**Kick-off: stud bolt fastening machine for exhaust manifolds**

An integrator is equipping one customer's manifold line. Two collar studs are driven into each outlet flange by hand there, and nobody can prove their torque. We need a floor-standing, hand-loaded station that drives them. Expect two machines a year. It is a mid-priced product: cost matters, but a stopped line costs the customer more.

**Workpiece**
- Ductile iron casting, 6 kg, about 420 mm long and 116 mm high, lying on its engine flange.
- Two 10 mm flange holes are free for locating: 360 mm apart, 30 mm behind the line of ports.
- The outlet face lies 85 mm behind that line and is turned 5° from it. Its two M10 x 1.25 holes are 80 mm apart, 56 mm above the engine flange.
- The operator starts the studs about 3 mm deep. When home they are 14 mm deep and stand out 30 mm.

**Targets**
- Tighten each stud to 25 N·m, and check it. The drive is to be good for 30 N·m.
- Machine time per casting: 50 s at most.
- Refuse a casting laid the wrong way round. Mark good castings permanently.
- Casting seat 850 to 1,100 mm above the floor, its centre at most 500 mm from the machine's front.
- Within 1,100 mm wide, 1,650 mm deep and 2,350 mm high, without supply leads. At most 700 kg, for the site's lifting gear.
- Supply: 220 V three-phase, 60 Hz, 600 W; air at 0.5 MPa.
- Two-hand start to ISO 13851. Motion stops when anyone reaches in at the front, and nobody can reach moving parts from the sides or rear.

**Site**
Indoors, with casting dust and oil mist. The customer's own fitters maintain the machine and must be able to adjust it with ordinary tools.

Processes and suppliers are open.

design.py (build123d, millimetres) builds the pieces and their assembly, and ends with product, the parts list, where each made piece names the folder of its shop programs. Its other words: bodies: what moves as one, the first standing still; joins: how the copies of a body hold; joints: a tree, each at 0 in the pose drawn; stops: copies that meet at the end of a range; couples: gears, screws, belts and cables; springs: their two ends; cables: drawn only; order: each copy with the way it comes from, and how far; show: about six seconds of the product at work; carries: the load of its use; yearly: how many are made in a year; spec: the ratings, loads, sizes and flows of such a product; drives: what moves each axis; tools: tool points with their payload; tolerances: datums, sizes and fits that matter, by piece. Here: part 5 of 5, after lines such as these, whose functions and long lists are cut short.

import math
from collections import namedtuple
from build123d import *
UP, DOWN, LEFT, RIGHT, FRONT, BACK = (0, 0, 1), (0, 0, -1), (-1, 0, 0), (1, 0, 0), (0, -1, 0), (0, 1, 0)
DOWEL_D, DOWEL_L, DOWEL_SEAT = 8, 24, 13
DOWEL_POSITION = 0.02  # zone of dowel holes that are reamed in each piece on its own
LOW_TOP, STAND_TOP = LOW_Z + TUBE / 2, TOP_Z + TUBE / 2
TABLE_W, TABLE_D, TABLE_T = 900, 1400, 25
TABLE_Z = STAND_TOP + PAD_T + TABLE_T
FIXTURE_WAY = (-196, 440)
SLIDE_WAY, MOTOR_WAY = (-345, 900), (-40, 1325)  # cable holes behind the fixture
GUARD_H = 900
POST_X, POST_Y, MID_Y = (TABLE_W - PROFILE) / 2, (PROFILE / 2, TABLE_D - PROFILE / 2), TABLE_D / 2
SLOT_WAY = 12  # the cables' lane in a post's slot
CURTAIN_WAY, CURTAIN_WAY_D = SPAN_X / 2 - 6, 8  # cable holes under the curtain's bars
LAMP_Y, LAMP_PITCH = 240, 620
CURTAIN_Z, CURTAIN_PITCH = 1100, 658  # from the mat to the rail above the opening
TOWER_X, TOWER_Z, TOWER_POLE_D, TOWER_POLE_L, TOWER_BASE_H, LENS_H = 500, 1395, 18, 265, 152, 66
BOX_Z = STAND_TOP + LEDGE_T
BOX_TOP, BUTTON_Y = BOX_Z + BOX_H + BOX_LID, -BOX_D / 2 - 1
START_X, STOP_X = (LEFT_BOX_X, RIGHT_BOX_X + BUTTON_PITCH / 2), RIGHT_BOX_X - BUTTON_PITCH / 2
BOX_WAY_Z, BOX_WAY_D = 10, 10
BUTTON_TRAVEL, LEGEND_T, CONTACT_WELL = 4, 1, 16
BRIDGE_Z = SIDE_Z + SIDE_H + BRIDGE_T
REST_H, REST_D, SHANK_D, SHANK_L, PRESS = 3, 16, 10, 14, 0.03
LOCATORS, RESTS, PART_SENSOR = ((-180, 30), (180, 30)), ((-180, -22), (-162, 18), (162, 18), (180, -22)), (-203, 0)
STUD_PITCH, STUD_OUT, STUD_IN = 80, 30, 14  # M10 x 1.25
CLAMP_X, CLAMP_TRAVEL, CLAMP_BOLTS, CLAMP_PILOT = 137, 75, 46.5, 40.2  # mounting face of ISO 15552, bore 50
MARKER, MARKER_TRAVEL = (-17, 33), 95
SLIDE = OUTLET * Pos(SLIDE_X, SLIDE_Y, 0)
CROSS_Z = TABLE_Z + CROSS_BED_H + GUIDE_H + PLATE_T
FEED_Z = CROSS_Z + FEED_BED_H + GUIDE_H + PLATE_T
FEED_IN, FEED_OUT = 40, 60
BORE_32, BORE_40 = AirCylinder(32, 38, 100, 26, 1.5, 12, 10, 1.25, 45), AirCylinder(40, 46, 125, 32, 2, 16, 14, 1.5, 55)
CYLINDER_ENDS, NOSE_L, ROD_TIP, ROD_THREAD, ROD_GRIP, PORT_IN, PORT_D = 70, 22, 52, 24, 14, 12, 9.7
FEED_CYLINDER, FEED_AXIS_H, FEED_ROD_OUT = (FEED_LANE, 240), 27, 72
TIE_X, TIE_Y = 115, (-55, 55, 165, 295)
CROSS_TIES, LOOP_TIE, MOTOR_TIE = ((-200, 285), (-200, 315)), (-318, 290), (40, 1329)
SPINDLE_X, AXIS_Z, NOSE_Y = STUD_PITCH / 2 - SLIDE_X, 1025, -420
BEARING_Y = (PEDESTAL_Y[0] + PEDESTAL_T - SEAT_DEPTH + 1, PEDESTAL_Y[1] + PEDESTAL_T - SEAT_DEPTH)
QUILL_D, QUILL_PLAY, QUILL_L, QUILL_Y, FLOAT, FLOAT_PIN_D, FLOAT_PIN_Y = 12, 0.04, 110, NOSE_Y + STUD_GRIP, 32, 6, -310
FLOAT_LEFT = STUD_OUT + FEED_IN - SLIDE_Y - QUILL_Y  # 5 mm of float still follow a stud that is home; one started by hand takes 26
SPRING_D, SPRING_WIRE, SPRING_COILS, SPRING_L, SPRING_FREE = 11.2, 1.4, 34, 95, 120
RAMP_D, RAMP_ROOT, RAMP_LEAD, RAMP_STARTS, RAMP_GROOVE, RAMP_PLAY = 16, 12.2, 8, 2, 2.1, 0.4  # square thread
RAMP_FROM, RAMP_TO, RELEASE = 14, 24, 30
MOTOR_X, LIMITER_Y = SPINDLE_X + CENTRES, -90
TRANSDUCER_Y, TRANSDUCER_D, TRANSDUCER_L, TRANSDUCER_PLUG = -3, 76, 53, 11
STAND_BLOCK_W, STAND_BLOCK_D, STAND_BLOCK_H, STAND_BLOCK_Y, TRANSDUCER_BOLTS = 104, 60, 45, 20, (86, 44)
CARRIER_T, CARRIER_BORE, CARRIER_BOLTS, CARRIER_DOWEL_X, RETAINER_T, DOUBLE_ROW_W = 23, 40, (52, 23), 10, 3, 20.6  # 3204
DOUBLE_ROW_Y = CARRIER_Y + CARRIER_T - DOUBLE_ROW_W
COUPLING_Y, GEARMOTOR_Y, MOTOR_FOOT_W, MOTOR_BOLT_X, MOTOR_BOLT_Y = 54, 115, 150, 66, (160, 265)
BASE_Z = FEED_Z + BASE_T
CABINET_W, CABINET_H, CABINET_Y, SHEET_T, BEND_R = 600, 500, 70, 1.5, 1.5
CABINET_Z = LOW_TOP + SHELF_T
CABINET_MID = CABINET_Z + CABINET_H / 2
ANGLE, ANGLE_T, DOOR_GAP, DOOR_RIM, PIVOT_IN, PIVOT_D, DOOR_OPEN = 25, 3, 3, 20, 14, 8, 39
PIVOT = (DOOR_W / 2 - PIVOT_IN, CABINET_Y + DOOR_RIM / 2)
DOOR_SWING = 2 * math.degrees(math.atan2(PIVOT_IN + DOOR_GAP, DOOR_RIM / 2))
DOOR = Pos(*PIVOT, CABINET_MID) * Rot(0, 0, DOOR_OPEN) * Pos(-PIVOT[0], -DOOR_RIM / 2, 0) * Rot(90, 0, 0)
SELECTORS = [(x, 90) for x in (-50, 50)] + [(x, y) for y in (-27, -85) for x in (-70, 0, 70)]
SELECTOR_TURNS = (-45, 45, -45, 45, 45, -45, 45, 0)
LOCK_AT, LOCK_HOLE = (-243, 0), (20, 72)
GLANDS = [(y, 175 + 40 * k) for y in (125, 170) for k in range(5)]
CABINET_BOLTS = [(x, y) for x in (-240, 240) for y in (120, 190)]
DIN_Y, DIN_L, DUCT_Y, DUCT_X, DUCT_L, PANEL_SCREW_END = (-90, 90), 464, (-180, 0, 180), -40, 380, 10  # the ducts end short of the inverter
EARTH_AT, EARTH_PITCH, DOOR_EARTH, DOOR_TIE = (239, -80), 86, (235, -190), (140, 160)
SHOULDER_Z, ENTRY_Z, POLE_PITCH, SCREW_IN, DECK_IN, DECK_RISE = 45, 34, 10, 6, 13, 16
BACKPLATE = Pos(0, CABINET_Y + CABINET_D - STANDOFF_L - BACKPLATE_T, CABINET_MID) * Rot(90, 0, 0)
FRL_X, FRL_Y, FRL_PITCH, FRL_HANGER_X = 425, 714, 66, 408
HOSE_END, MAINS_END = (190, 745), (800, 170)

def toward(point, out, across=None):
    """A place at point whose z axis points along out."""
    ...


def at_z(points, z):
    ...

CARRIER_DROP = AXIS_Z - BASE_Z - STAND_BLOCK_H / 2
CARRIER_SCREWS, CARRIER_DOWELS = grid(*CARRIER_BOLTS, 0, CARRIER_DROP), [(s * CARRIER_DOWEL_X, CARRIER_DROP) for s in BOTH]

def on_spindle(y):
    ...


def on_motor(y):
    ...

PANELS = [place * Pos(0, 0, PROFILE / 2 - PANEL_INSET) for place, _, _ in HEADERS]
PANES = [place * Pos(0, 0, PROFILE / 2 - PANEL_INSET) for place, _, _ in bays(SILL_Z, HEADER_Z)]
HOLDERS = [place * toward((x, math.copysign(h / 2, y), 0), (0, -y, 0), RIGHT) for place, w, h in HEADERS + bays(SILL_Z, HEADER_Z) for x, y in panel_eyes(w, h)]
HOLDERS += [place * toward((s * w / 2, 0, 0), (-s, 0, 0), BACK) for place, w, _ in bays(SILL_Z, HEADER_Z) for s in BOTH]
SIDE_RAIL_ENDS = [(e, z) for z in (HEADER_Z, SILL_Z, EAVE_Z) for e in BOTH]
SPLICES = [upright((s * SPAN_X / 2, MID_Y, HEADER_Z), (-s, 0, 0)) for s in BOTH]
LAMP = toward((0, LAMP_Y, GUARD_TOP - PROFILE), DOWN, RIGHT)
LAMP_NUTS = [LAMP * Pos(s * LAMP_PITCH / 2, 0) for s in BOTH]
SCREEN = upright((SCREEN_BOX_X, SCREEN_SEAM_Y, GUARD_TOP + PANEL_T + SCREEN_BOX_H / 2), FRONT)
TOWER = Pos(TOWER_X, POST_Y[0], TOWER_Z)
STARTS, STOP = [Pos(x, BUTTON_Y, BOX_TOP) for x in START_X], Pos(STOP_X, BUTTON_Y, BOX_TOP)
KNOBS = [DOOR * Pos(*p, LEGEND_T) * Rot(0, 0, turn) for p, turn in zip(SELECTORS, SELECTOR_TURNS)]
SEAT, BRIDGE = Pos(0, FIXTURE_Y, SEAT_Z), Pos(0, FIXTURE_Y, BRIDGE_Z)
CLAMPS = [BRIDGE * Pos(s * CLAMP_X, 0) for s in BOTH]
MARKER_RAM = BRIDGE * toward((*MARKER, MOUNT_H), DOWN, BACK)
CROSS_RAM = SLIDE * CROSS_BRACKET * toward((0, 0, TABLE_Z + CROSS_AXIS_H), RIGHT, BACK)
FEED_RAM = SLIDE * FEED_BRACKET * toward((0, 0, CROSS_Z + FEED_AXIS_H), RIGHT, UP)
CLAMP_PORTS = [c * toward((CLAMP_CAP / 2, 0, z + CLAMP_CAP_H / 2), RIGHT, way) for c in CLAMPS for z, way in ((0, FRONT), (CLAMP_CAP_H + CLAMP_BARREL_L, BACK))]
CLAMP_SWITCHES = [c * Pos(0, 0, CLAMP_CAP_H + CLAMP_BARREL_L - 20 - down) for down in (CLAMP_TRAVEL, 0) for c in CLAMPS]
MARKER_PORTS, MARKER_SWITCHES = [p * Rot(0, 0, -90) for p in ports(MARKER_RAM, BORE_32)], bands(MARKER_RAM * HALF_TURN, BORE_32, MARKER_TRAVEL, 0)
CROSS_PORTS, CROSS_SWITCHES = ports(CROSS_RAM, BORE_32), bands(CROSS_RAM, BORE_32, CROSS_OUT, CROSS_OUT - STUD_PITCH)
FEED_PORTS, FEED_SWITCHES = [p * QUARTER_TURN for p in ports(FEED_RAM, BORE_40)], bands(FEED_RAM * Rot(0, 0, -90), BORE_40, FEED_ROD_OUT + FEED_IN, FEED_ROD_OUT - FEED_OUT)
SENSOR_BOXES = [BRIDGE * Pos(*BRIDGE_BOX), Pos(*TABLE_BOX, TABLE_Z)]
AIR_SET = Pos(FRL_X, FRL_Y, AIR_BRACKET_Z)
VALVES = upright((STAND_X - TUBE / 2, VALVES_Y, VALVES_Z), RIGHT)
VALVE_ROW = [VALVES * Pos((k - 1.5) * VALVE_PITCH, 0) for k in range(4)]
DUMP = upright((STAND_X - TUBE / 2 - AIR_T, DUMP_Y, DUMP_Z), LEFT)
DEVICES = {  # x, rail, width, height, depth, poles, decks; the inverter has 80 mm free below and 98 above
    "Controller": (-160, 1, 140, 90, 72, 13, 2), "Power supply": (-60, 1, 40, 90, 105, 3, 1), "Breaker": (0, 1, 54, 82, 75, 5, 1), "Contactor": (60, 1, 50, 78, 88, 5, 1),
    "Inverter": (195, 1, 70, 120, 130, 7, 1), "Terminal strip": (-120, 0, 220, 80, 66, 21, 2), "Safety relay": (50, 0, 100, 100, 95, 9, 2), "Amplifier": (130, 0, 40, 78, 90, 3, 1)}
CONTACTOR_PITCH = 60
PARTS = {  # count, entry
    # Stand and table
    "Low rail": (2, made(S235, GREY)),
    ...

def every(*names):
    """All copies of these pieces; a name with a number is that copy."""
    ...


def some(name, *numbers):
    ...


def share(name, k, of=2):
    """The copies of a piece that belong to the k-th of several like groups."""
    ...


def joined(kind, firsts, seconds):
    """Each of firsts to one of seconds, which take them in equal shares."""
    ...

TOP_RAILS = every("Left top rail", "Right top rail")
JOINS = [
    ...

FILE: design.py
    *joined("press", every("Foot dowel"), every("Side plate")), *joined("press", every("Carrier dowel"), ["Transducer block-1"]),
    *joined("clamp", every("Switch 32"), every("Cylinder 32")), *joined("clamp", every("Switch 40"), ["Cylinder 40-1"]),
    *joined("press", every("Pedestal dowel"), ["Feed plate-1"]),  # driven in with anaerobic retaining compound, as their holes open downward
    *joined("press", every("Bearing inner"), ["Spindle-1"]), ["Limiter bearing inner-1", "Limiter shaft-1", "press"],
    ["Driver pin-1", "Quill-1", "press"],  # the Nose nut covers its ends
    ["Float pin-1", "Quill-1", "press"],
]  # Nose nut, Pivot screws, the marker's nose and the slides' unpatched screws are set with thread-locker

# Tolerances


def dowelled(face, register, holes):
    """Dowel holes that are reamed in one set-up, measured from the face that seats and a register."""
    return {"general": "ISO 2768-mK", "datums": [list(face), list(register), list(holes[0])], "features": [{"at": list(p), "size": "H7", "position": DOWEL_POSITION} for p in holes]}


TOLERANCES = {
    "Bearing carrier": dowelled((0, CARRIER_DROP, CARRIER_T), (0, 0, CARRIER_T - DOUBLE_ROW_W / 2), at_z(CARRIER_DOWELS, CARRIER_T - DOWEL_SEAT / 2)),
    "Transducer block": dowelled((0, -STAND_BLOCK_D / 2, STAND_BLOCK_H / 2), (0, 0, STAND_BLOCK_H), [(x, (DOWEL_SEAT - STAND_BLOCK_D) / 2, STAND_BLOCK_H / 2) for x, _ in CARRIER_DOWELS]),
    # Each pair is screwed up and lined up, its dowel holes are drilled and reamed through both, and it is marked before it is parted for its finish
    "together": [["Feed plate", "Bearing pedestal"], ["Side plate", "Seat plate"], ["Foot plate", "Side plate"], ["Slotted foot plate", "Side plate"]],
}

# Order of assembly


def put(way, travel, *names):
    return {"put": every(*names), "from": list(way), "travel": travel}


def led(moves, *names):
    """Copies that come in by several straight moves (way, travel), listed from their place outward."""
    return {"put": every(*names), "path": [list(Vector(way) * travel) for way, travel in moves]}


def aside(name, first, steps, way, travel):
    """A group that is built on the bench, starting with first, and then put in."""
    return [{"group": name, "steps": [{"put": every(*first)}, *steps]}, put(way, travel, "@" + name)]


def direction(frame, way):
    return tuple((frame * Pos(*way)).position - frame.position)


S_LEFT, S_RIGHT, S_FRONT, S_BACK = (direction(SLIDE, way) for way in (LEFT, RIGHT, FRONT, BACK))
DOOR_OUT, DOOR_IN = direction(DOOR, UP), direction(DOOR, DOWN)


def stand_steps():
    return [
        {"put": ["Low rail-1"]}, put(RIGHT, 60, *some("Stand tie", 1, 2, 3, 4)), put(RIGHT, 60, "Low rail-2"), put(UP, 60, "Leg", "Foot sleeve"), put(UP, 60, *TOP_RAILS),
        put(UP, 60, "Front tie", *some("Stand tie", 5, 6)), put(UP, 40, "Table pad", "Left ledge", "Right ledge"),
        led([(UP, 30), (BACK, 60), (RIGHT, 900)], "Shelf"),
        put(FRONT, 30, *some("Tube cap", 1, 3, 5, 7)), put(BACK, 30, *some("Tube cap", 2, 4, 6, 8)),
        *[step for k in range(1, 5) for step in aside(f"foot {k}", [f"Levelling foot-{k}"], [put(UP, 110, f"Foot nut-{k}")], DOWN, 100)],
        put(UP, 45, *share("Foot nut", 2))]


def cabinet_steps():
    backplate = [put(BACK, 20, "Backplate nut"), put(FRONT, 70, "Mounting rail", "Duct", "Earth bar"), put(FRONT, 70, "Duct screw", "Earth screw"),
                 put(FRONT, 140, *DEVICES), put(FRONT, 100, "Duct cover")]
    door = [put(DOOR_IN, 30, "Earth stud", "Door tie mount"), put(DOOR_OUT, 40, "Door lock", "Lock tongue", "Legend plate"),
            put(DOOR_OUT, 30, "Selector bezel", "Selector knob", "Selector lever"), put(DOOR_IN, 30, "Selector contact", "Earth nut")]
    sills = [step for k, way in ((1, DOWN), (2, UP)) for step in aside(f"sill {k}", [f"Cabinet sill-{k}"], [put(way, 30, f"Pivot nut-{k}")], FRONT, 40)]
    cabinet = [
        put(DOWN, 20, "Cabinet floor"), put(UP, 20, "Cabinet top"), put(FRONT, 40, "Cabinet jamb"), *sills, put(FRONT, 40, "Door stop"),
        put(BACK, 20, "Standoff"), put(RIGHT, 20, "Gland"), put(LEFT, 20, "Gland nut"),
        *aside("backplate", ["Backplate"], backplate, FRONT, 240), put(FRONT, 30, "Backplate screw")]
    return [*aside("cabinet", ["Cabinet wrapper"], cabinet, FRONT, 400), put(DOWN, 20, "Cabinet bolt"), led([(UP, 35), (FRONT, 400)], "Cabinet nut"),
            *aside("door", ["Door"], door, direction(DOOR, LEFT), 100), put(FRONT, 40, "Hinge washer"),
            *[led([(way, 20), (DOOR_IN, 50), (direction(DOOR, LEFT), 650)], copy) for way, copy in zip((UP, DOWN), every("Pivot screw"))]]


def air_steps():
    heads = aside("air set", ["Air set"], [put(DOWN, 20, "Air bowl", "Regulator knob"), put(FRONT, 20, "Air inlet")], DOWN, 20)
    bank = aside("valves", ["Valve base"], [put(RIGHT, 20, "Valve"), put(RIGHT, 50, "Valve coil"), put(DOWN, 20, "Silencer")], RIGHT, 30)
    dump = [put(LEFT, 20, "Dump valve"), put(RIGHT, 20, "Dump valve screw")]
    return [put(RIGHT, 20, *some("Rivet nut", 1, 2, 3)), put(LEFT, 20, *some("Rivet nut", 4, 5)),
            *aside("air supply", ["Air bracket"], [*heads, put(UP, 20, "Air set screw")], RIGHT, 100), put(RIGHT, 20, "Air bracket screw"),
            *aside("valve plate", ["Valve plate"], [put(LEFT, 20, "Valve plate nut"), *bank, put(RIGHT, 80, "Valve screw"), *dump], LEFT, 100), put(LEFT, 20, "Valve plate screw")]


def cylinder_steps(rear, side, switches, controllers):
    return [*(put(rear, 200, switch) for switch in switches), put(side, 20, *controllers)]


def stop_steps(stop, k, out, way=UP):
    steps = [put(out, 80, f"Shock absorber-{k}"), put(out, 30, f"Absorber nut-{k}"),
             *aside(f"stop screw {k}", [f"Stop screw-{k}"], [put(-Vector(out), 70, f"Stop nut-{k}")], out, 80)]
    return aside(f"stop {k}", [stop], steps, way, 80)


def cross_steps():
    ram = [*aside("cross cylinder", ["Cylinder 32-2", "Rod 32-2"], cylinder_steps(S_LEFT, S_BACK, share("Switch 32", 2), share("Dual controller", 1)), S_LEFT, 160),
           put(S_RIGHT, 150, "Cross cylinder nut"), put(S_RIGHT, 30, "Rod nut 32-2"), put(S_RIGHT, 30, "Cross joint"), put(S_RIGHT, 30, "Cross lug")]
    return [put(UP, 30, "Cross bed"), put(UP, 30, "Cross rail"), put(UP, 50, "Cross rail screw"), put(S_RIGHT, 280, *share("Cross carriage", 1)), put(S_RIGHT, 110, *share("Cross carriage", 2)),
            *aside("cross ram", ["Cross bracket"], ram, UP, 60), put(UP, 60, "Cross bracket screw"), put(UP, 60, "Cross plate"), put(UP, 30, "Cross plate screw"),
            put(S_LEFT, 40, "Striker-1"), put(S_RIGHT, 40, "Striker-2"), put(UP, 40, "Cross lug screw"),
            *stop_steps("Cross stop-1", 1, S_LEFT, S_LEFT), *stop_steps("Cross stop-2", 2, S_RIGHT, S_RIGHT), put(UP, 90, "Cross stop bolt")]


def feed_steps():
    ram = [*aside("feed cylinder", ["Cylinder 40", "Rod 40"], cylinder_steps(S_BACK, UP, every("Switch 40"), share("Dual controller", 2)), S_BACK, 150),
           put(S_FRONT, 130, "Feed cylinder nut"), put(S_FRONT, 30, "Rod nut 40"), put(S_FRONT, 30, "Feed joint"), put(S_FRONT, 30, "Feed lug")]
    plate = [put(UP, 30, "Pedestal dowel"), put(UP, 30, "Bearing pedestal"), put(DOWN, 40, "Pedestal screw"), put(DOWN, 20, "Striker-3"), put(UP, 40, *share("Feed lug screw", 2)),
             put(UP, 20, *share("Tie mount", 1)), put(UP, 20, *share("Tie mount screw", 1))]
    for k in (1, 2):
        screw = aside(f"jack screw {k}", [f"Jack screw-{k}"], [put(S_RIGHT, 40, f"Jack nut-{k}")], S_LEFT, 40)
        plate += [*aside(f"jack {k}", [f"Jack block-{k}"], screw, UP, 20), put(UP, 30, *share("Jack bolt", k))]
    return [put(UP, 20, *share("Tie mount", 2)), put(UP, 20, *share("Tie mount screw", 2)),
            put(UP, 30, "Feed bed"), put(UP, 30, "Feed rail"), put(UP, 60, "Feed rail screw"), put(S_FRONT, 140, *share("Feed carriage", 1)), put(S_BACK, 160, *share("Feed carriage", 2)),
            *aside("feed ram", ["Feed bracket"], ram, UP, 70), put(UP, 70, "Feed bracket screw"),
            *stop_steps("Feed stop-1", 3, S_FRONT), *stop_steps("Feed stop-2", 4, S_BACK), put(UP, 70, "Feed stop bolt"),
            *aside("feed plate", ["Feed plate"], plate, UP, 60), put(UP, 30, "Feed plate screw"), put(UP, 40, *share("Feed lug screw", 1))]


def drive_steps():
    spindle = [put(S_BACK, 90, "Bearing inner-2", "Bearing outer-2")]
    quill = [{**put(S_FRONT, 3 * RAMP_LEAD, "Driver sleeve"), "lead": RAMP_LEAD, "at": list(on_spindle(NOSE_Y).position)}, put(S_RIGHT, 30, "Driver pin")]
    limiter = [put(S_BACK, 60, name) for name in ("Limiter bush", "Friction facing-1", "Limiter pulley", "Friction facing-2", "Pressure plate", *every("Disc spring"), "Tab washer", "Limiter nut")]
    carrier = [*aside("limiter shaft", ["Limiter shaft"], [put(S_FRONT, 90, "Limiter bearing inner", "Limiter bearing outer")], S_BACK, 90),
               put(S_BACK, 20, "Bearing retainer"), put(S_BACK, 20, "Retainer screw"), put(S_RIGHT, 20, "Key-2"),
               *aside("limiter", ["Limiter hub"], limiter, S_FRONT, 70), put(S_FRONT, 20, "End washer"), put(S_FRONT, 25, "End screw")]
    transducer = [put(UP, 20, "Transducer plug"), put(S_RIGHT, 60, "Key-3"), put(S_BACK, 40, "Coupling")]
    # Before their bolts are tightened, the transducer is shifted until its square runs free in the socket, and the gearmotor until the coupling's hubs run within 0.1 mm
    drive = [put(UP, 20, "Transducer block"), *aside("transducer", ["Transducer", "Transducer shaft"], transducer, UP, 30), put(UP, 150, "Transducer bolt"),
             put(S_FRONT, 30, "Carrier dowel"), *aside("carrier", ["Bearing carrier"], carrier, S_FRONT, 30), put(S_FRONT, 40, "Carrier screw"),
             *aside("gearmotor", ["Gearmotor", "Gearmotor shaft"], [put(S_RIGHT, 90, "Key-4")], S_BACK, 220), put(UP, 20, "Motor washer"),
             *[led([(UP, 32), (way, 60)], *share("Motor bolt", k)) for k, way in ((1, S_LEFT), (2, S_RIGHT))]]
    return [put(S_BACK, 30, "Bearing inner-1", "Bearing outer-1"), put(S_BACK, 30, "Bearing cap-1"), put(S_BACK, 25, *share("Cap screw", 1)),
            *aside("spindle", ["Spindle"], spindle, S_BACK, 330), put(S_FRONT, 80, "Nose nut"),
            put(S_FRONT, 195, "Float spring"), *aside("quill", ["Quill"], quill, S_FRONT, 120), put(S_RIGHT, 30, "Float pin"),
            put(S_BACK, 80, "Spindle spacer"), put(S_BACK, 80, "Bearing cap-2"), put(S_BACK, 25, *share("Cap screw", 2)), put(S_RIGHT, 50, "Key-1"),
            put(S_BACK, 50, "Spindle pulley"), put(S_BACK, 30, "Spindle nut"),
            *aside("drive", ["Motor base"], drive, UP, 200),
            # With the base slid 10 mm inward the belt passes over the limiter and the small pulley's flange
            {"put": ["Belt-1"], "in_place": "threaded"}, put(UP, 20, "Base washer"), put(UP, 40, "Base bolt"),
            put(S_LEFT, 100, "Belt guard"), put(S_LEFT, 20, "Belt guard screw")]


def fixture_steps():
    def side(k, out, foot):
        steps = [put(out, 20, *share("Gusset", k)), put(-Vector(out), 40, *share("Gusset screw", k)), put(DOWN, 20, *share("Foot dowel", k)), put(DOWN, 20, foot),
                 put(DOWN, 40, *share("Foot screw", k), *share("Toe screw", k))]
        return [put(out, 20, *share("Seat dowel", k)), *aside(f"fixture side {k}", [f"Side plate-{k}"], steps, out, 30), put(out, 40, *share("Seat screw", k))]

    def clamp(k):
        steps = [put(UP, 190, f"Clamp cylinder barrel-{k}"), put(FRONT, 20, *some("Clamp switch", k, k + 2)), put(UP, 20, f"Clamp cylinder cap-{k}"),
                 put(RIGHT, 20, *(("Branch check controller", "Branch controller") if k == 1 else ("Check controller-1", "Speed controller-1")))]
        return aside(f"clamp cylinder {k}", [f"Clamp cylinder head-{k}", f"Clamp rod-{k}"], steps, UP, 70)

    marker = [*cylinder_steps(UP, BACK, share("Switch 32", 1), some("Check controller", 2) + some("Speed controller", 2)), put(DOWN, 30, "Rod nut 32-1"), put(DOWN, 30, "Marking punch")]
    bridge = [put(UP, 20, "Marker mount"), put(DOWN, 30, "Mount screw"), *aside("marker", ["Cylinder 32-1", "Rod 32-1"], marker, UP, 100),
              put(UP, 20, "Sensor box-1"), put(UP, 30, *share("Sensor box screw", 1)), *clamp(1), *clamp(2), put(DOWN, 40, "Clamp screw"),
              put(DOWN, 40, "Clamp nut"), put(DOWN, 30, "Clamp block"), put(DOWN, 20, "Clamp pad"), put(DOWN, 40, "Pad screw")]
    fixture = [put(UP, 30, "Clocking pin", "Fouling pin"), put(UP, 30, "Round locator", "Diamond locator", "Rest pad"), put(DOWN, 30, "Part sensor"), put(DOWN, 45, "Part sensor nut"),
               *side(1, LEFT, "Foot plate"), *side(2, RIGHT, "Slotted foot plate"),
               *aside("bridge", ["Bridge"], bridge, UP, 120), put(UP, 20, "Bridge washer"), put(UP, 45, "Bridge screw")]
    risers = [step for k in (1, 2) for step in aside(f"riser {k}", [f"Riser-{k}"], [put(UP, 30, f"Riser dowel-{k + 2}")], UP, 30)]
    return [put(UP, 30, *share("Riser dowel", 1)), put(UP, 30, "Riser shim"), *risers, put(FRONT, 150, "Riser cover"),
            put(LEFT, 20, *share("Cover screw", 1)), put(RIGHT, 20, *share("Cover screw", 2)),
            *aside("fixture", ["Seat plate"], fixture, UP, 40), put(UP, 70, "Anchor washer"), put(UP, 150, "Anchor bolt"),
            put(UP, 20, "Sensor box-2", "Mat"), put(UP, 30, *share("Sensor box screw", 2))]


def guard_steps():
    def end_screw(side, k):
        return put((0, SIDE_RAIL_ENDS[k][0], 0), 30, share("Side rail screw", side)[k])

    def tie_screws(k):
        return [put(LEFT, 30, f"Tie screw-{2 * k - 1}"), put(RIGHT, 30, f"Tie screw-{2 * k}")]

    def wall(k):
        nuts, inward = share("Splice nut", k), direction(SPLICES[k - 1], UP)
        steps = [put(UP, 260, nuts[1]), put(DOWN, 30, f"Middle post screw-{2 * k - 1}"), put(UP, 30, f"Middle post screw-{2 * k}")]
        for rail, (way, splice_nut) in enumerate(zip((BACK, FRONT), nuts[::2] if k == 1 else nuts[::-2])):
            steps += aside(f"header {2 * k - 1 + rail}", [f"Header rail-{2 * k - 1 + rail}"], [put(way, 40, splice_nut), end_screw(k, rail)], UP, 260)
        steps += [put(inward, 20, f"Header splice-{k}"), put(inward, 20, *share("Splice screw", k))]
        front_nut, middle_nut, rear_nut = share("Roof nut", k)
        steps += [put(FRONT, 700, f"Sill rail-{k}", f"Eave rail-{k}"), put(FRONT, 620, middle_nut), put(FRONT, 120, front_nut), put(BACK, 120, rear_nut)]
        return aside(f"wall {k}", [f"Middle post-{k}"], [*steps, *(end_screw(k, n) for n in range(2, 6)), put(UP, GUARD_H + 20, f"Rear post-{k}")], BACK, 250)

    def tie(k, *nuts):
        return aside(f"guard tie {k}", [f"Guard tie-{k}"], [*(put(LEFT, 260, nut) for nut in nuts), *tie_screws(k)], UP, GUARD_H + 20)

    # Both sides, the rear posts and the rear ties are tightened into one stiff cage before it is lowered into the front posts' slots
    walls = [*tie_screws(6), *wall(1), *wall(2), *tie(3), *tie(4), *tie(5)]
    lamp = [{**put(DOWN, 20, copy), "turn": {"at": list(place.position), "axis": list(UP), "angle": 90}} for copy, place in zip(every("Lamp nut"), LAMP_NUTS)]
    lamp += [put(DOWN, 20, "Lamp"), put(DOWN, 40, "Lamp screw")]
    holders = {}
    for copy, place in zip(every("Panel holder"), HOLDERS):
        x, y, _ = (round(v) for v in place.position)
        out = {-POST_X: LEFT, POST_X: RIGHT}.get(x, FRONT if y < MID_Y else BACK)
        holders.setdefault((tuple(round(v) for v in direction(place, UP)), out), []).append(copy)
    panels, panes = every("Front panel", "Side panel", "Rear panel"), every("Side pane", "Rear pane")
    return [put(UP, 910, "Curtain nut-1", "Curtain nut-3", "Tower nut-2"), put(UP, 500, "Curtain nut-2", "Curtain nut-4", "Tower nut-1"),
            *aside("side walls", ["Guard tie-6"], walls, UP, GUARD_H + 20), put(DOWN, 55, *share("Post screw", 2)), *lamp, *tie(1), *tie(2, "Screen nut-2", "Screen nut-1"),
            *[led([(way, 10), (out, 100)], *copies) for (way, out), copies in holders.items()],
            *[put(direction(place, UP), 30, *copies) for k, place in enumerate(PANELS) for copies in ([panels[k]], share("Panel screw", k + 1, 6))],
            *[put(direction(place, UP), 30, *copies) for k, place in enumerate(PANES) for copies in ([panes[k]], share("Pane screw", k + 1, 5))],
            put(UP, 20, "Post cap", "Roof"), put(UP, 20, "Roof screw")]


def control_steps():
    touch = aside("touch panel", ["Touch panel"], [put(FRONT, 10, "Touch face")], FRONT, 60)
    tower = [put(DOWN, 40, "Pole nut-1"), *(put(UP, 20, name) for name in ("Tower base", "Blue lens", "Green lens", "Amber lens", "Red lens", "Tower cap"))]
    left = [put(UP, 30, "Start bezel-1", "Start button-1"), put(DOWN, 30, "Button contact-1")]
    right = [put(UP, 10, "Stop ring"), put(UP, 30, "Start bezel-2", "Start button-2", "Stop bezel", "Stop mushroom"), put(DOWN, 30, *some("Button contact", 2, 3))]
    curtains = [step for k, out in ((1, RIGHT), (2, LEFT))
                for step in (*aside(f"curtain {k}", [f"Curtain bar-{k}"], [put(out, 10, f"Curtain window-{k}")], out, 20), put(out, 30, *share("Curtain screw", k)))]
    return [*curtains, *aside("screen box", ["Screen box"], [put(BACK, 20, "Screen grommet")], UP, 20), put(UP, 25, "Screen screw"),
            *aside("screen lid", ["Screen lid"], touch, FRONT, 40), put(LEFT, 20, "Screen hinge"), put(RIGHT, 20, "Screen latch"),
            put(RIGHT, 20, "Tower bracket"), put(RIGHT, 20, "Tower screw"), *aside("tower", ["Tower pole"], tower, UP, 30), put(DOWN, 25, "Pole nut-2"),
            *aside("left box", ["Left box"], [put(BACK, 20, "Box grommet-1")], FRONT, 80),
            *aside("right box", ["Right box"], [put(BACK, 20, *some("Box grommet", 2, 3))], FRONT, 80),
            put(UP, 80, "Box screw"), *aside("left lid", ["Left box lid"], left, UP, 50), *aside("right lid", ["Right box lid"], right, UP, 50),
            put(UP, 30, "Lid screw")]


ORDER = [
    *stand_steps(), *cabinet_steps(), *air_steps(),
    *aside("table", ["Table"], [put(UP, 20, "Front post"), put(DOWN, 55, *share("Post screw", 1), "Table grommet")], UP, 40), put(UP, 50, "Table screw"),
    *cross_steps(), *feed_steps(), *drive_steps(), *fixture_steps(), *guard_steps(), *control_steps(), put(RIGHT, 200, "Mains plug", "Hose plug"),
    {"group": "workpiece", "steps": [{"put": ["Manifold-1"]}, put(S_BACK, 20, "Stud")]}, led([(UP, 14), (FRONT, 520)], "@workpiece"),
    # The studs are only started by hand, 3 mm deep
]

# Cables and tubes

SHEATH, GREY_SHEATH, WHITE_SHEATH, RED_SHEATH = "black rubber", "#8a8c90 plastic", "#e6e2d2 plastic", "#9a4046 plastic"
PHASE, PLUS, MINUS, SIGNAL_WIRE, EARTH = "black plastic", "#c0281e plastic", "#2448a0 plastic", "white plastic", "#58a030 plastic"
YELLOW_TUBE, ORANGE_HOSE = "#f0d020 plastic", "#b8803c plastic"
LOOM_Z, GAP_Z = CABINET_Z + CABINET_H + 11, STAND_TOP + 7  # on the cabinet's top; between stand and table
SENSORS, COILS, LAMPS, KNOB_INPUTS = ([f"{name}{k + 1}" for k in range(count)] for name, count in (("sensor", 12), ("coil", 8), ("lamp", 5), ("selector", 7)))
FIELD_SIGNALS, STATUS = [*SENSORS, *COILS, *LAMPS, "serial"], ["started", "clear", "ready"]
STRIP_WAYS = ["24V", "0V", "24V.1", "0V.1", "24V.2", "0V.2", *FIELD_SIGNALS, "brake", "0V.3", "dump", "spool", "0V.4", "0V.5", "24V.3", "0V.6"]
TERMINALS = {  # upper row, lower row; from the left, and in each pole from the backplate forward
    "Breaker": ("PE L1 L2 L3", "free T1 T2 T3"),
    "Contactor": ("21 1 3 5 22", "A1 2 4 6 A2"),
    "Inverter": ("forward reverse fault common STO1 STO2", "PE U V W L1 L2 L3"),
    "Power supply": ("24V free 0V", "L PE N"),
    "Amplifier": ("24V torque speed", "0V transducer"),
    "Controller": (" ".join(["24V 0V valves", *STATUS, "forward reverse fault torque speed", *KNOB_INPUTS]), " ".join(FIELD_SIGNALS)),
    "Terminal strip": (" ".join(STRIP_WAYS),) * 2,
    "Safety relay": (" ".join(["24V 0V K1 K2 check.out check.in STO1 STO2 brake valves dump spool", *STATUS, "reset"]),
                     "left.NO left.NC left free right.NO right.NC right stop.1 stop stop.2 stop.3 emitter.0V emitter OSSD1 receiver OSSD2 receiver.0V")}

def cable(d, finish, *way):
    """A run along corners, each rounded as far as its legs allow. In way, a name sets the body that carries what follows, and a number the bend radius."""
    body, radius, corners = "frame", 3.5 * d, []
    for item in way:
        if isinstance(item, str):
            body = item
        elif isinstance(item, (int, float)):
            radius = item
        else:
            corners.append((body, Vector(item), radius))
    legs = [b[1] - a[1] for a, b in zip(corners, corners[1:])]
    setback = [0, *(r * math.tan(math.radians(u.get_angle(v)) / 2) for (_, _, r), u, v in zip(corners[1:], legs, legs[1:])), 0]
    room = [1, *(leg.length / max(a + b, leg.length) for leg, a, b in zip(legs, setback, setback[1:])), 1]
    through = []
    for k, leg in enumerate(legs):
        for end, sign in ((k, 1), (k + 1, -1)):
            point = corners[end][1] + leg.normalized() * sign * setback[end] * min(room[end:end + 2])
            if not through or math.dist(through[-1][1], tuple(point)) > 1:
                through.append([corners[end][0], [round(v, 2) for v in point], [round(v, 4) for v in leg.normalized()]])
    return {"d": d, "finish": finish, "through": through}


def spots(place, *points):
    return [(place * Pos(*p)).position for p in points]


def coil(place, r, turns, lead):
    """The corners whose rounding gives a coil about the z axis of place."""
    return [r, *((place * Rot(0, 0, 90 * k) * Pos(r, -r, lead * k / 4)).position for k in range(4 * turns))]


def outlet(controller, side=1):
    return spots(controller, (22 * side, 0, 11), (50 * side, 0, 11))


def socket(box, k):
    x, y = 14 * (k // 2) - 21, 14 * (k % 2) - 7
    return spots(SENSOR_BOXES[box], (x, y, 42 + 2 * k), (x, y, 18))


def passage(way, k, *heights):
    """The k-th of five lanes through a hole in the table."""
    return spots(Pos(*way) * Rot(0, 0, 72 * k - 90), *[(8, 0, z) for z in heights])


def terminal(copy, name, sides):
    """A named terminal on the backplate: x, y of its entry, its deck's rise, its row (1 upper, -1 lower) and its rail."""
    kind, _, number = copy.partition("-")
    x, rail, _, height, _, poles, decks = DEVICES[kind]
    rows = dict(zip((1, -1), map(str.split, TERMINALS[kind])))
    side = next(s for s in sides if name in rows[s])
    pole, deck = divmod(rows[side].index(name), decks)
    x += CONTACTOR_PITCH * (int(number or 1) - 1) + (pole - poles // 2) * POLE_PITCH
    return x, DIN_Y[rail] + side * (height / 2 - deck * DECK_IN), deck * DECK_RISE, side, rail


def shoulder(copy, name):
    """Where a cable from outside lands."""
    x, y, rise, side, _ = terminal(copy, name, (-1, 1))
    return x, y - side * SCREW_IN, SHOULDER_Z + rise


def earth_pole(k):
    return EARTH_AT[0], EARTH_AT[1] + k * POLE_PITCH, 13


def duct_run(end, lane):
    """From a terminal through the nearest slot to a lane of its duct."""
    x, y, rise, side, rail = terminal(*end, (1, -1))
    return [(x, y, ENTRY_Z + rise), (x, DUCT_Y[rail + (side > 0)] + 2.6 * (lane % 11 - 5), ENTRY_Z + rise)]


def panel_wires():
    def linked(colour, first, second, *names):
        """A name that stands alone is the same on both devices."""
        return [(colour, (first, name.split(">")[0]), (second, name.split(">")[-1])) for name in names]

    strip, safety = "Terminal strip", "Safety relay"
    links = [
        *linked(PHASE, "Breaker", "Contactor-1", "T1>2", "T2>4", "T3>6"), *linked(PHASE, "Contactor-1", "Contactor-2", "1", "3", "5"),
        *linked(PHASE, "Contactor-2", "Inverter", "2>L1", "4>L2", "6>L3"), *linked(PHASE, "Breaker", "Power supply", "T1>L", "T3>N"),
        *linked(PLUS, "Power supply", strip, "24V"), *linked(MINUS, "Power supply", strip, "0V"),
        *[link for k, name in ((1, "Controller"), (2, safety)) for link in linked(PLUS, strip, name, f"24V.{k}>24V") + linked(MINUS, strip, name, f"0V.{k}>0V")],
        *linked(PLUS, strip, "Amplifier", "24V.3>24V"), *linked(MINUS, strip, "Amplifier", "0V.6>0V"), *linked(MINUS, strip, "Inverter", "0V.3>common"),
        *[link for k in (1, 2) for link in linked(PLUS, safety, f"Contactor-{k}", f"K{k}>A1") + linked(MINUS, strip, f"Contactor-{k}", f"0V.{3 + k}>A2")],
        *linked(SIGNAL_WIRE, safety, "Contactor-1", "check.out>21"), *linked(SIGNAL_WIRE, "Contactor-1", "Contactor-2", "22>21"), *linked(SIGNAL_WIRE, "Contactor-2", safety, "22>check.in"),
        *linked(PLUS, safety, "Inverter", "STO1", "STO2"), *linked(PLUS, safety, strip, "brake", "dump"), *linked(SIGNAL_WIRE, safety, strip, "spool"),
        *linked(PLUS, safety, "Controller", "valves"), *linked(SIGNAL_WIRE, safety, "Controller", *STATUS),
        *linked(SIGNAL_WIRE, "Controller", "Inverter", "forward", "reverse", "fault"), *linked(SIGNAL_WIRE, "Controller", "Amplifier", "torque", "speed"),
        *linked(SIGNAL_WIRE, "Controller", strip, *FIELD_SIGNALS)]
    wires = []
    for lane, (colour, a, b) in enumerate(links):
        out, back = duct_run(a, lane), duct_run(b, lane)[::-1]
        edge = DUCT_X - DUCT_L / 2 - 8 - 2.6 * (lane % 11)
        round_the_end = [(edge, y, z) for _, y, z in (out[1], back[0])] * (out[1][1] != back[0][1])
        wires.append(cable(2.5 if colour == PHASE else 2, colour, *spots(BACKPLATE, *out, *round_the_end, *back)))
    for k, name, z in ((3, "Breaker", 136), (2, "Inverter", 140), (1, "Power supply", 144)):
        start = shoulder(name, "PE")
        wires.append(cable(3, EARTH, *spots(BACKPLATE, start, (*start[:2], z), (*earth_pole(k)[:2], z), earth_pole(k))))
    to_stand = [*spots(BACKPLATE * Pos(*earth_pole(-3)), (0, 0, 0), (0, 0, 73)), (*CABINET_BOLTS[-1], LOW_TOP + 12)]
    return [*wires, cable(3, EARTH, *to_stand)]


def door_wires():
    """The selectors' leads and the earth strap hang in a loop past the hinge."""
    wires = []
    for k, ((x, y), end) in enumerate(zip(SELECTORS, [*(("Controller", name) for name in KNOB_INPUTS), ("Safety relay", "reset")])):
        z, lane, tie_x = x / 10 - 31, 3 * k, DOOR_TIE[0] + 3 * k - 10
        on_door = spots(DOOR, (x, y + 18, z), (x, y + 29, z), (tie_x, y + 29, z), (tie_x, DOOR_TIE[1] - 15, -12.5), (tie_x, DOOR_TIE[1] + 30, -12.5),
                        (tie_x + 30, DOOR_TIE[1] + 30, -50), (tie_x + 35, DOOR_TIE[1], -55))
        into_duct = duct_run(end, k + 2)[::-1]
        in_cabinet = spots(BACKPLATE, (175 + lane, -125, 175), (285 - lane, -125, 80), (285 - lane, -30, 80), (285 - lane, *into_duct[0][1:]), *into_duct)
        wires.append(cable(3, RED_SHEATH, "door", *on_door, "frame", *in_cabinet))
    strap = spots(DOOR, (*DOOR_EARTH, -SHEET_T - 16), (*DOOR_EARTH, -45), (200, -170, -60))
    return [*wires, cable(3, EARTH, "door", *strap, "frame", *spots(BACKPLATE * Pos(*earth_pole(-2)), (-130, -150, 110), (-20, -100, 80), (0, 0, 40), (0, 0, 0)))]


def down_the_post(side):
    """In a front post's outer slot, then round the table's edge."""
    slot, outside = side * (POST_X + SLOT_WAY), side * (TABLE_W / 2 + 8)
    return [(slot, POST_Y[0], 820), (outside, POST_Y[0], 775), (outside, POST_Y[0], GAP_Z), (side * 400, 95, GAP_Z), (side * 345, 125, GAP_Z)]


def curtain_lead(side):
    """From the bar's foot straight down through the table."""
    bar, foot = side * CURTAIN_WAY, CURTAIN_Z - CURTAIN_PITCH / 2 - 7
    return [(bar, POST_Y[0], foot), (bar, POST_Y[0], GAP_Z), (side * 345, 110, GAP_Z), (side * 270, 160, LOOM_Z)]


def button_lead(x):
    return [(x, BUTTON_Y, BOX_TOP - 47), (x, BUTTON_Y, BOX_Z + BOX_WAY_Z), (x, 105, BOX_Z + BOX_WAY_Z), (0.8 * x, 190, LOOM_Z)]


def field_cables():
    """For each gland, its cables: diameter, finish, terminal, and the way from the far end to the top of the cabinet."""
    tie_z, (way_x, way_y) = FEED_Z + 12, MOTOR_WAY
    motor = ["feed slide", 60, *spots(on_motor(GEARMOTOR_Y), (58, -74, 160), (100, -74, 160)), "frame", (345, 1290, 880), (170, 1325, 830), 30,
             (85, way_y + 6, TABLE_Z + 14), (way_x - 4, way_y + 6, TABLE_Z + 14), (way_x - 4, way_y + 6, GAP_Z), (-30, 940, GAP_Z), (200, 240, LOOM_Z)]
    brake = ["feed slide", 20, *spots(on_motor(GEARMOTOR_Y), (20, -80, 200), (20, -80, 235), (90, -66, 235)), "frame", 55, (335, 1295, 895), (170, 1331, 842), 14,
             (85, way_y + 7, TABLE_Z + 21), (way_x + 5, way_y + 7, TABLE_Z + 21), (way_x + 5, way_y + 7, GAP_Z + 6), (-34, 940, GAP_Z + 7), (195, 245, LOOM_Z + 7)]
    plug = TRANSDUCER_Y + TRANSDUCER_PLUG
    torque = ["feed slide", *spots(SLIDE, (MOTOR_X, plug, AXIS_Z + 98), (MOTOR_X, plug, 1150), (60, 55, 1150), (90, 90, 1060), (TIE_X, 250, 1080), (TIE_X, 250, tie_z), (TIE_X, 335, tie_z)),
              "frame", 50, (325, 1300, 900), (170, 1317, 832), 21, (85, way_y - 2, TABLE_Z + 12.5), (way_x - 7, way_y - 2, TABLE_Z + 12.5),
              (way_x - 7, way_y - 2, GAP_Z), (-20, 940, GAP_Z), (210, 240, LOOM_Z)]
    bolt = (MOTOR_X + MOTOR_BOLT_X, MOTOR_BOLT_Y[1])
    bond = ["feed slide", *spots(SLIDE * Pos(*bolt, BASE_Z + 18), (0, 7, 0), (0, 40, 0), (8, 80, -20)), "frame", 50, (315, 1305, 905), (170, 1321, 840), 12,
            (85, way_y - 1, TABLE_Z + 18), (way_x + 4, way_y - 1, TABLE_Z + 18), (way_x + 4, way_y - 1, GAP_Z + 6), (-24, 940, GAP_Z + 6), (205, 235, LOOM_Z + 6)]
    table_bond = [(POST_X, POST_Y[0] + 7, TABLE_Z - TABLE_T - 3), (POST_X, 60, TABLE_Z - TABLE_T - 3), (345, 140, GAP_Z), (250, 180, LOOM_Z)]
    coils = [spots(valve, *start) for valve in VALVE_ROW for start in (((0, -56, 65), (0, -90, 65)), ((0, 32, 65), (0, 14, 65), (14, -8, 65), (14, -90, 65)))]
    valves = [[*start, 24, (445, 320 - 4.5 * k, 442), (445, 295 - 4.5 * k, LOOM_Z)] for k, start in enumerate(coils)]
    pressure = [*spots(AIR_SET, (-46, 0, -37), (-125, 0, -37)), (300, 320, LOOM_Z)]
    dump = [*spots(DUMP, (15, 50, 28), (70, 50, 28)), (345, 300, LOOM_Z)]
    bridge = [*spots(SENSOR_BOXES[0], (0, 14, 7), (0, 42, 7)), (-274, 416, BRIDGE_Z + 7), (-274, 416, 900), *passage(FIXTURE_WAY, 3, 785, 670), (200, 250, LOOM_Z)]
    table = [*spots(SENSOR_BOXES[1], (0, -14, 7), (0, -35, 7)), *passage(SLIDE_WAY, 0, 772, 680), (200, 260, LOOM_Z)]
    screen = [*spots(SCREEN, (-100, -60, -18), (-100, -60, -35), (-100, -70, -65), (-100, -70, -125)), (-480, 115, 1698), (-480, POST_Y[0], 1660), (-POST_X - SLOT_WAY, POST_Y[0], 1590),
              *down_the_post(-1), (-380, 125, 400), (-320, 150, 400), (-320, 150, LOOM_Z)]
    tower = [*spots(TOWER, (0, 0, TOWER_POLE_L), (0, 0, -70)), *coil(toward((478, -12, 1352), LEFT, FRONT), 26, 2, 9)[:-1],
             (460, POST_Y[0], 1290), (POST_X + SLOT_WAY, POST_Y[0], 1240), *down_the_post(1), (260, 170, LOOM_Z)]
    strip, safety = "Terminal strip", "Safety relay"
    coil_leads = [(4, RED_SHEATH, shoulder(strip, name), way) for name, way in zip(COILS, valves)]
    glands = {
        0: coil_leads[:4],
        1: [(6, GREY_SHEATH, shoulder("Amplifier", "transducer"), torque), (5, SHEATH, shoulder(strip, SENSORS[11]), pressure), (4, SHEATH, shoulder(strip, "dump"), dump)],
        2: coil_leads[4:],
        4: [(9, SHEATH, shoulder("Inverter", "V"), motor), (3, EARTH, earth_pole(0), bond)],
        5: [(4.5, SHEATH, shoulder(safety, name), button_lead(x)) for name, x in zip(("left", "right", "stop"), (*START_X, STOP_X))],
        6: [(7, SHEATH, shoulder(strip, LAMPS[2]), tower), (4.5, SHEATH, shoulder(safety, "receiver"), curtain_lead(1))],
        7: [(7, SHEATH, shoulder(strip, "serial"), screen), (4.5, SHEATH, shoulder(safety, "emitter"), curtain_lead(-1))],
        8: [(7, SHEATH, shoulder(strip, SENSORS[8]), table), (3, EARTH, earth_pole(-1), table_bond)],
        9: [(7, SHEATH, shoulder(strip, SENSORS[3]), bridge), (4, SHEATH, shoulder(strip, "brake"), brake)]}
    cables = []
    for number, group in glands.items():
        for k, (d, finish, end, way) in enumerate(group):
            lane = Vector(0, 6.3 - d / 2, 0).rotate(Axis.X, 360 * k / len(group)) * (len(group) > 1)
            foot = Vector(CABINET_W / 2 + 90 - 7 * (number % 5) - 6 * (number // 5), *GLANDS[number]) + lane
            cables.append(cable(d, finish, *way, 3.5 * d, (foot.X, 133 + 8 * (number // 5), LOOM_Z), foot, *landing(foot, end)))
    gland = Vector(CABINET_W / 2 + 60, *GLANDS[3])
    mains = [(*MAINS_END, 27), 150, (MAINS_END[0], MAINS_END[1] + 90, 27), (790, 420, 6), *coil(Pos(560, 225, 6) * Rot(0, 0, 90), 115, 3, 12)[:-2], 50,
             (450, 70, 20), (442, 105, 215), gland]
    return [*cables, cable(11, SHEATH, *mains, 38, *landing(gland, shoulder("Breaker", "L2")))]


def landing(gland, end):
    """From a gland, in front of the devices, onto a terminal."""
    pole = spots(BACKPLATE, end)[0]
    return [(CABINET_W / 2 - 45, gland.Y, gland.Z), (pole.X, gland.Y, pole.Z), pole]


def feed_loop(k, z):
    """From behind the feed cylinder, round to the left of the beds and forward to the hole in the table."""
    rear, lane = 432 + 7 * k, LOOP_TIE[0] - 3 - 7 * k
    return ["frame", 35, *spots(SLIDE, (lane, rear, z), (lane, LOOP_TIE[1] + 30, TABLE_Z + 12.5), (lane, LOOP_TIE[1] - 30, TABLE_Z + 12.5))]


def sensor_leads():
    """Sensor and lamp cables with M8 plugs, to the two junction boxes."""
    def tail(band, c):
        return spots(band, (c.outside / 2 + 5, 0, -12), (c.outside / 2 + 5, 0, -28))

    on_bridge = (((-122, -44, 30), (-110, -52, 4), (10, -44, 4), (25, 5, 42)), ((154, -44, 34), (205, -46, 30), (215, 10, 6), (200, 55, 52)))
    leads = [[*spots(switch, (12, -31, -13), (12, -31, -26)), *spots(BRIDGE * Pos(0, -4 * (k // 2)), *on_bridge[k % 2]), *socket(0, 6 * (k % 2) + k // 2)]
             for k, switch in enumerate(CLAMP_SWITCHES)]
    leads += [[*spots(band, (28, 0, 0), (54, 0, 0)), *socket(0, 2 + k)] for k, band in enumerate(MARKER_SWITCHES)]
    leads += [[*spots(SEAT * Pos(*PART_SENSOR), (0, 0, REST_H - 56.5), (0, 0, -75)), (-235, 420, 891), (-252, 414, 930), (-252, 414, 1256), (0, 422, 1256), *socket(0, 5)]]
    leads += [[*tail(band, BORE_32), *spots(SLIDE, (-270 - 80 * k, -85 + 5 * k, 770), (-440, -85 + 5 * k, 770)), *socket(1, 2 * k)] for k, band in enumerate(CROSS_SWITCHES)]
    leads += [["cross slide", *tail(band, BORE_40), *spots(SLIDE, (-190 + 12 * k, 418 + 7 * k, 840 + 12 * k)), *feed_loop(k - 2, 815), 14, *socket(1, 5 + 2 * k)]
              for k, band in enumerate(FEED_SWITCHES)]
    slot = SLOT_WAY - POST_X
    lamp = [*spots(LAMP, (10 - LAMP_PITCH / 2, 0, 18)), (-400, LAMP_Y, 1602), (-400, MID_Y, 1602), (-398, MID_Y, 1365), (slot, MID_Y, 1320), (slot, MID_Y, 850), (-395, MID_Y, 810), (-390, 760, 764),
            (-390, 930, 764), *socket(1, 1)]
    return [*(cable(4, WHITE_SHEATH, *lead) for lead in leads), cable(4.5, WHITE_SHEATH, *lamp)]


def air_lines():
    def to_valve(number, side, way, lane):
        port_at, bend = spots(VALVE_ROW[number], (0, 15 * side, -14), (0, 15 * side, -60))
        return [*passage(way, lane, 790, 690 - 7 * lane), 60, (150, bend.Y, 665 + 8 * side), bend, port_at]

    def arch(side):
        """Over the bridge's hole, and laced through two windows of the side plate."""
        lace = [(-155, 293, 1345), (-222, 307, 1265), (-222, 307, 1185), (-222, 345, 1125), (-295, 345, 1125), (-295, 345, 922), (-225, 345, 922)]
        lace = [Vector(p) + Vector(0, 3.5 * side, 0) for p in lace]
        return [120, *lace[:2], 21, *lace[2:]]

    def behind(x, z):
        return [(x, 416, z), (x, 416, 905)]

    left_low, left_top, right_low, right_top = CLAMP_PORTS
    tubes = [[*outlet(left_top, -1), *arch(1), *to_valve(0, 1, FIXTURE_WAY, 4)],
             [*outlet(MARKER_PORTS[1]), (-67, 285, 1410), *arch(-1), *to_valve(1, 1, FIXTURE_WAY, 0)],
             [*spots(left_low, (-22, 0, 11), (-71, 0, 11)), *behind(-259, left_low.position.Z), *to_valve(0, -1, FIXTURE_WAY, 1)],
             [*outlet(MARKER_PORTS[0]), *behind(-266, MARKER_PORTS[0].position.Z), *to_valve(1, -1, FIXTURE_WAY, 2)],
             [*outlet(left_top), (-80, 440, 1410), (166, 440, 1410), *outlet(right_top)[::-1]]]
    tubes += [[*outlet(CROSS_PORTS[0]), *spots(SLIDE, (-280, 20, 782)), *to_valve(2, -1, SLIDE_WAY, 2)], [*outlet(CROSS_PORTS[1]), *to_valve(2, 1, SLIDE_WAY, 1)]]
    past_the_box = [spots(SLIDE, (-321 - 7 * k, 70, TABLE_Z + 12.5)) for k in range(2)]
    tubes += [["cross slide", *outlet(FEED_PORTS[0]), *spots(SLIDE, *[(CROSS_TIES[0][0], y, CROSS_Z + 12) for y in (FEED_CYLINDER[1] + PORT_IN, 432)]), *feed_loop(0, 815),
               21, *past_the_box[0], *to_valve(3, -1, SLIDE_WAY, 4)],
              ["cross slide", *outlet(FEED_PORTS[1]), *feed_loop(1, 870), 21, *past_the_box[1], *to_valve(3, 1, SLIDE_WAY, 3)]]
    supply = [*spots(AIR_SET, (0, FRL_PITCH + 43, -37), (0, FRL_PITCH + 80, -37), (-70, FRL_PITCH + 80, 0), (-70, -30, 0)), *spots(DUMP, (-90, 18, 37), (-46, 18, 37))]
    switched = [*spots(DUMP, (-46, -18, 37), (-90, -18, 37)), *spots(VALVES, (213, 60, 13), (125, 40, 13), (81, 40, 13))]
    hose = [*spots(AIR_SET * Pos(0, -FRL_PITCH - 49), (0, 0, -142), (0, 0, -205)), *coil(toward((405, 645, 335), (-115, 95, -160), (95, 115, 0)), 31, 6, 35), 40,
            (HOSE_END[0] + 40, HOSE_END[1], CABINET_Z + 8.5), (*HOSE_END, CABINET_Z + 8.5)]
    # From each upper port to the check valve at the lower one
    pilots = [[*spots(left_top, (0, -16, 11)), *spots(left_low, (0, -16, 11))],
              [*spots(right_top, (-16, 0, 11), (-40, 0, 11)), *spots(right_low, (-40, 0, 11), (-16, 0, 11))],
              [*spots(MARKER_PORTS[1], (-16, 0, 11), (-34, 0, 11)), (18, 384, 1390), (18, 384, 1310), *spots(MARKER_PORTS[0], (-30, 0, 11), (-16, 0, 11))]]
    return [*(cable(6, YELLOW_TUBE, *tube) for tube in tubes), *(cable(4, YELLOW_TUBE, *tube) for tube in pilots), cable(6, SHEATH, *outlet(left_low), *outlet(right_low)[::-1]),
            cable(8, YELLOW_TUBE, *supply), cable(8, YELLOW_TUBE, *switched), cable(8, ORANGE_HOSE, *hose)]


CABLES = [*field_cables(), *panel_wires(), *door_wires(), *sensor_leads(), *air_lines()]

# Motion

SELECTOR_KNOBS = {f"selector {k}": copy for k, copy in enumerate([*some("Selector lever", 1, 2), *every("Selector knob"), "Selector lever-3"], 1)}
BODIES = {
    "frame": ["Table-1"],
    "cross slide": every("Cross plate", "Cross carriage", "Cross plate screw", "Rod 32-2", "Rod nut 32-2", "Cross joint", "Cross lug", "Striker-1", "Striker-2", "Cross lug screw",
                         "Feed bed", "Feed rail", "Feed rail screw", "Feed bracket", "Feed bracket screw", "Cylinder 40", "Switch 40", "Feed cylinder nut", "Feed stop", "Feed stop bolt",
                         *share("Dual controller", 2), *some("Tie mount", 5, 6), *some("Tie mount screw", 5, 6),
                         *[copy for name in ("Stop screw", "Stop nut", "Shock absorber", "Absorber nut") for copy in share(name, 2)]),
    "feed slide": every("Feed plate", "Feed carriage", "Feed plate screw", "Rod 40", "Rod nut 40", "Feed joint", "Feed lug", "Striker-3", "Feed lug screw",
                        *share("Tie mount", 1), *share("Tie mount screw", 1), "Belt guard", "Belt guard screw",
                        "Bearing pedestal", "Pedestal dowel", "Pedestal screw", "Bearing outer", "Bearing cap", "Cap screw", "Motor base", "Base washer", "Base bolt",
                        "Gearmotor", "Motor washer", "Motor bolt", "Transducer block", "Transducer", "Transducer plug", "Transducer bolt", "Belt", "Jack block", "Jack bolt", "Jack screw", "Jack nut",
                        "Bearing carrier", "Carrier dowel", "Carrier screw", "Limiter bearing outer", "Bearing retainer", "Retainer screw"),
    "motor shaft": every("Gearmotor shaft", "Coupling", "Transducer shaft", *some("Key", 2, 3, 4), "Limiter shaft", "Limiter bearing inner", "Limiter hub", "Limiter bush",
                         "Friction facing", "Limiter pulley", "Pressure plate", "Disc spring", "Tab washer", "Limiter nut", "End washer", "End screw"),  # the pulley slips between its facings once the stud seats
    "spindle": every("Spindle", "Bearing inner", "Nose nut", "Spindle spacer", "Spindle pulley", "Spindle nut", "Key-1", "Float spring"),
    "quill": every("Quill", "Float pin", "Driver pin"),
    "driver": ["Driver sleeve-1"],
    **{name: [copy for piece in ("Clamp rod", "Clamp nut", "Clamp block", "Clamp pad", "Pad screw") for copy in share(piece, k)] for k, name in ((1, "left clamp"), (2, "right clamp"))},
    "marker": ["Rod 32-1", "Rod nut 32-1", "Marking punch-1"],
    "door": every("Door", "Door lock", "Earth stud", "Earth nut", "Legend plate", "Selector bezel", "Selector contact", "Door tie mount"),
    "lock": ["Lock tongue-1"], **{name: [copy] for name, copy in SELECTOR_KNOBS.items()},
    "left start": ["Start button-1"], "right start": ["Start button-2"], "emergency stop": ["Stop mushroom-1"],
}


def joint(name, kind, on, moves, place, axis, span=None, **more):
    return {"name": name, "type": kind, "on": on, "moves": moves, "at": list(place.position), "axis": list(axis), **({"range": span} if span else {}), **more}


def thrust(bore):
    """Newtons at 0.5 MPa."""
    return round(0.5 * math.pi * bore ** 2 / 4)


def air_drive(name, by, bore, rod_d, speed):
    """Rated for its weaker, pulling stroke."""
    return {"joint": name, "by": by, "rated": thrust(bore) - thrust(rod_d), "peak": thrust(bore), "speed": speed}


def run_stud(turned_so_far):
    return [{"move": {"feed": FEED_IN, "float": FLOAT_LEFT, "spindle": turned_so_far + 720}, "seconds": 1.4},
            {"move": {"feed": -FEED_OUT / 4, "float": 0, "spindle": turned_so_far + 360}, "seconds": 0.8}]


product = {
    "name": "Stud bolt fastening machine",
    "yearly": 2,
    "pieces": {name: entry if "bought" in entry else {"folder": name.lower().replace(" ", "_"), **entry} for name, (_, entry) in PARTS.items()},
    "bodies": BODIES,
    "joins": JOINS,
    "tolerances": TOLERANCES,
    "joints": [
        joint("cross", "slide", "frame", "cross slide", CROSS_RAM, S_RIGHT, [-STUD_PITCH, 0]),
        joint("feed", "slide", "cross slide", "feed slide", FEED_RAM, S_FRONT, [-FEED_OUT, FEED_IN], after={"float": FLOAT_LEFT}),  # the stud pushes the quill back
        joint("spindle", "hinge", "feed slide", "spindle", on_spindle(BEARING_Y[1]), S_FRONT),
        joint("motor", "hinge", "feed slide", "motor shaft", on_motor(DOUBLE_ROW_Y), S_FRONT),
        joint("float", "slide", "spindle", "quill", on_spindle(FLOAT_PIN_Y), S_BACK, [0, FLOAT]),
        joint("release", "screw", "quill", "driver", on_spindle(NOSE_Y + RAMP_FROM), S_FRONT, [0, RELEASE], pitch=RAMP_LEAD),
        # The casting ends the next three strokes; without one they run on to 100 mm
        joint("left clamp", "slide", "frame", "left clamp", CLAMPS[0], DOWN, [0, CLAMP_TRAVEL]),
        joint("right clamp", "slide", "frame", "right clamp", CLAMPS[1], DOWN, [0, CLAMP_TRAVEL]),
        joint("marker", "slide", "frame", "marker", MARKER_RAM, DOWN, [0, MARKER_TRAVEL]),
        joint("door", "hinge", "frame", "door", Pos(*PIVOT, CABINET_MID), UP, [-DOOR_OPEN, DOOR_SWING - DOOR_OPEN], holds_by="hand"),
        joint("lock", "hinge", "door", "lock", DOOR * Pos(*LOCK_AT), DOOR_IN, [0, 90], after={"door": -DOOR_OPEN}, holds_by=["Lock tongue-1", "Door lock-1"]),
        *[joint(name, "hinge", "door", name, place, DOOR_OUT, [-45 - turn, 45 - turn]) for name, place, turn in zip(SELECTOR_KNOBS, KNOBS, SELECTOR_TURNS)],
        # The screen box's lid swings on its own hinges
        *[joint(name, "slide", "frame", name, place, DOWN, [0, BUTTON_TRAVEL]) for name, place in zip(("left start", "right start", "emergency stop"), (*STARTS, STOP))],
        # The stop button latches down until it is twisted
    ],
    "stops": [{"joint": name, "at": at, "between": [a, b]} for name, at, a, b in (
        ("cross", -STUD_PITCH, "Striker-1", "Stop screw-1"), ("cross", 0, "Striker-2", "Stop screw-2"),
        ("feed", FEED_IN, "Striker-3", "Stop screw-3"), ("feed", -FEED_OUT, "Striker-3", "Stop screw-4"),
        ("float", 0, "Float pin-1", "Spindle-1"), ("float", FLOAT, "Float pin-1", "Spindle-1"),
        ("release", 0, "Driver sleeve-1", "Driver pin-1"), ("release", RELEASE, "Driver sleeve-1", "Driver pin-1"),
        ("left clamp", 0, "Clamp rod-1", "Clamp cylinder cap-1"), ("left clamp", CLAMP_TRAVEL, "Clamp pad-1", "Manifold-1"),
        ("right clamp", 0, "Clamp rod-2", "Clamp cylinder cap-2"), ("right clamp", CLAMP_TRAVEL, "Clamp pad-2", "Manifold-1"),
        ("marker", 0, "Rod 32-1", "Cylinder 32-1"), ("marker", MARKER_TRAVEL, "Marking punch-1", "Manifold-1"),
        ("door", -DOOR_OPEN, "Door-1", "Door stop-1"), ("door", DOOR_SWING - DOOR_OPEN, "Door-1", "Cabinet jamb-2"))],
    "couples": [{"follows": "motor", "drive": "spindle", "between": ["Limiter pulley-1", "Spindle pulley-1"], "belt": "Belt-1"}],
    "springs": [{"copy": "Float spring-1", "from": ["spindle", list(on_spindle(QUILL_Y + QUILL_L + SPRING_L).position)], "to": ["quill", list(on_spindle(QUILL_Y + QUILL_L).position)]}],
    "drives": [
        air_drive("cross", ["Cylinder 32-2", "Rod 32-2"], BORE_32.bore, BORE_32.rod, 100), air_drive("feed", ["Cylinder 40-1", "Rod 40-1"], BORE_40.bore, BORE_40.rod, 100),
        air_drive("left clamp", ["Clamp cylinder barrel-1", "Clamp rod-1"], 50, 20, 150), air_drive("right clamp", ["Clamp cylinder barrel-2", "Clamp rod-2"], 50, 20, 150),
        air_drive("marker", ["Cylinder 32-1", "Rod 32-1"], BORE_32.bore, BORE_32.rod, 500),
        # 50 N m at 70 rpm through a 32 : 24 belt gives 37.5 N m at 93 rpm; the limiter is set to slip at 25 N m. The brake stops it 0.12 s after the curtain is broken
        {"joint": "spindle", "by": ["Gearmotor-1", "Gearmotor shaft-1"], "rated": 25, "peak": 37.5, "speed": 557, "brake": True},
    ],
    "tools": [{"on": "Driver sleeve-1", "at": list(on_spindle(NOSE_Y).position), "payload_kg": 0.03}],  # one stud
    "carries": [{"on": ["Seat plate-1"], "newtons": 2 * thrust(50) + 80}],
    # Supply rails
    #   220 V 3~ 60 Hz, 10 A: mains cable > Breaker > Contactor-1 > Contactor-2 > Inverter (3 A) > motor cable > Gearmotor (2 A)
    #   24 V, 5 A: Breaker > Power supply > Terminal strip > Controller, Safety relay, Amplifier, screen, tower, lamp, sensors (4.2 A in all)
    #   24 V, cut by curtain or stop button: Safety relay > both safe-torque-off inputs of the Inverter, brake (0.85 A, brake cable), common of the valve outputs;
    #     the spindle is braked, and the valves centre and vent their cylinders, but for the air that check valves keep under the pistons of clamps and marker, which drives their rods up.
    #     Each cycle first charges the cylinders' home sides;
    #     a slide that was stopped on its way has no air to brake it, so its dual controllers also meter the air in
    #   24 V, cut by the stop button only: Safety relay > contactor coils, Dump valve (dump valve cable); loading a casting leaves the Inverter on the mains
    #   earth: mains cable > Earth bar > door, cabinet and stand, table and guard, Gearmotor, Inverter, Power supply; paint is removed under each lug
    #   air 0.5 MPa: coiled hose > Air set > Dump valve > Valve base > tubes > speed controllers
    # Safety relay inputs: two start buttons and the stop button (three box cables, two channels each), curtain (two curtain cables),
    #   the contactors' mirror contacts, the Dump valve's spool switch, reset (the last selector)
    # Controller inputs: seven selectors (door harness), ten reed switches and part sensor (two Sensor box cables), pressure switch (air set cable),
    #   torque and speed pulse (transducer cable > Amplifier), Inverter fault, and started, clear and ready from the Safety relay
    # Controller outputs: eight valve coils (coil leads), Inverter forward and reverse, four tower lamps and buzzer (tower cable); serial link to the Touch panel
    # The cabinet loses 55 W through its walls at 10 K above the room
    "cables": CABLES,
    "order": ORDER,
    "show": [
        {"move": {"left start": BUTTON_TRAVEL, "right start": BUTTON_TRAVEL, "left clamp": CLAMP_TRAVEL, "right clamp": CLAMP_TRAVEL}, "seconds": 0.7},
        *run_stud(0), {"move": {"cross": -STUD_PITCH}, "seconds": 0.8}, *run_stud(360),
        {"move": {"marker": MARKER_TRAVEL}, "seconds": 0.4},
        {"move": {"marker": 0, "left clamp": 0, "right clamp": 0, "cross": 0, "feed": 0, "left start": 0, "right start": 0}, "seconds": 0.8},
    ],
    "spec": {"grams": 610000, "volts": 220, "watts": 600, "loads": [{"joint": "spindle", "newton_metres": 30}]},
}
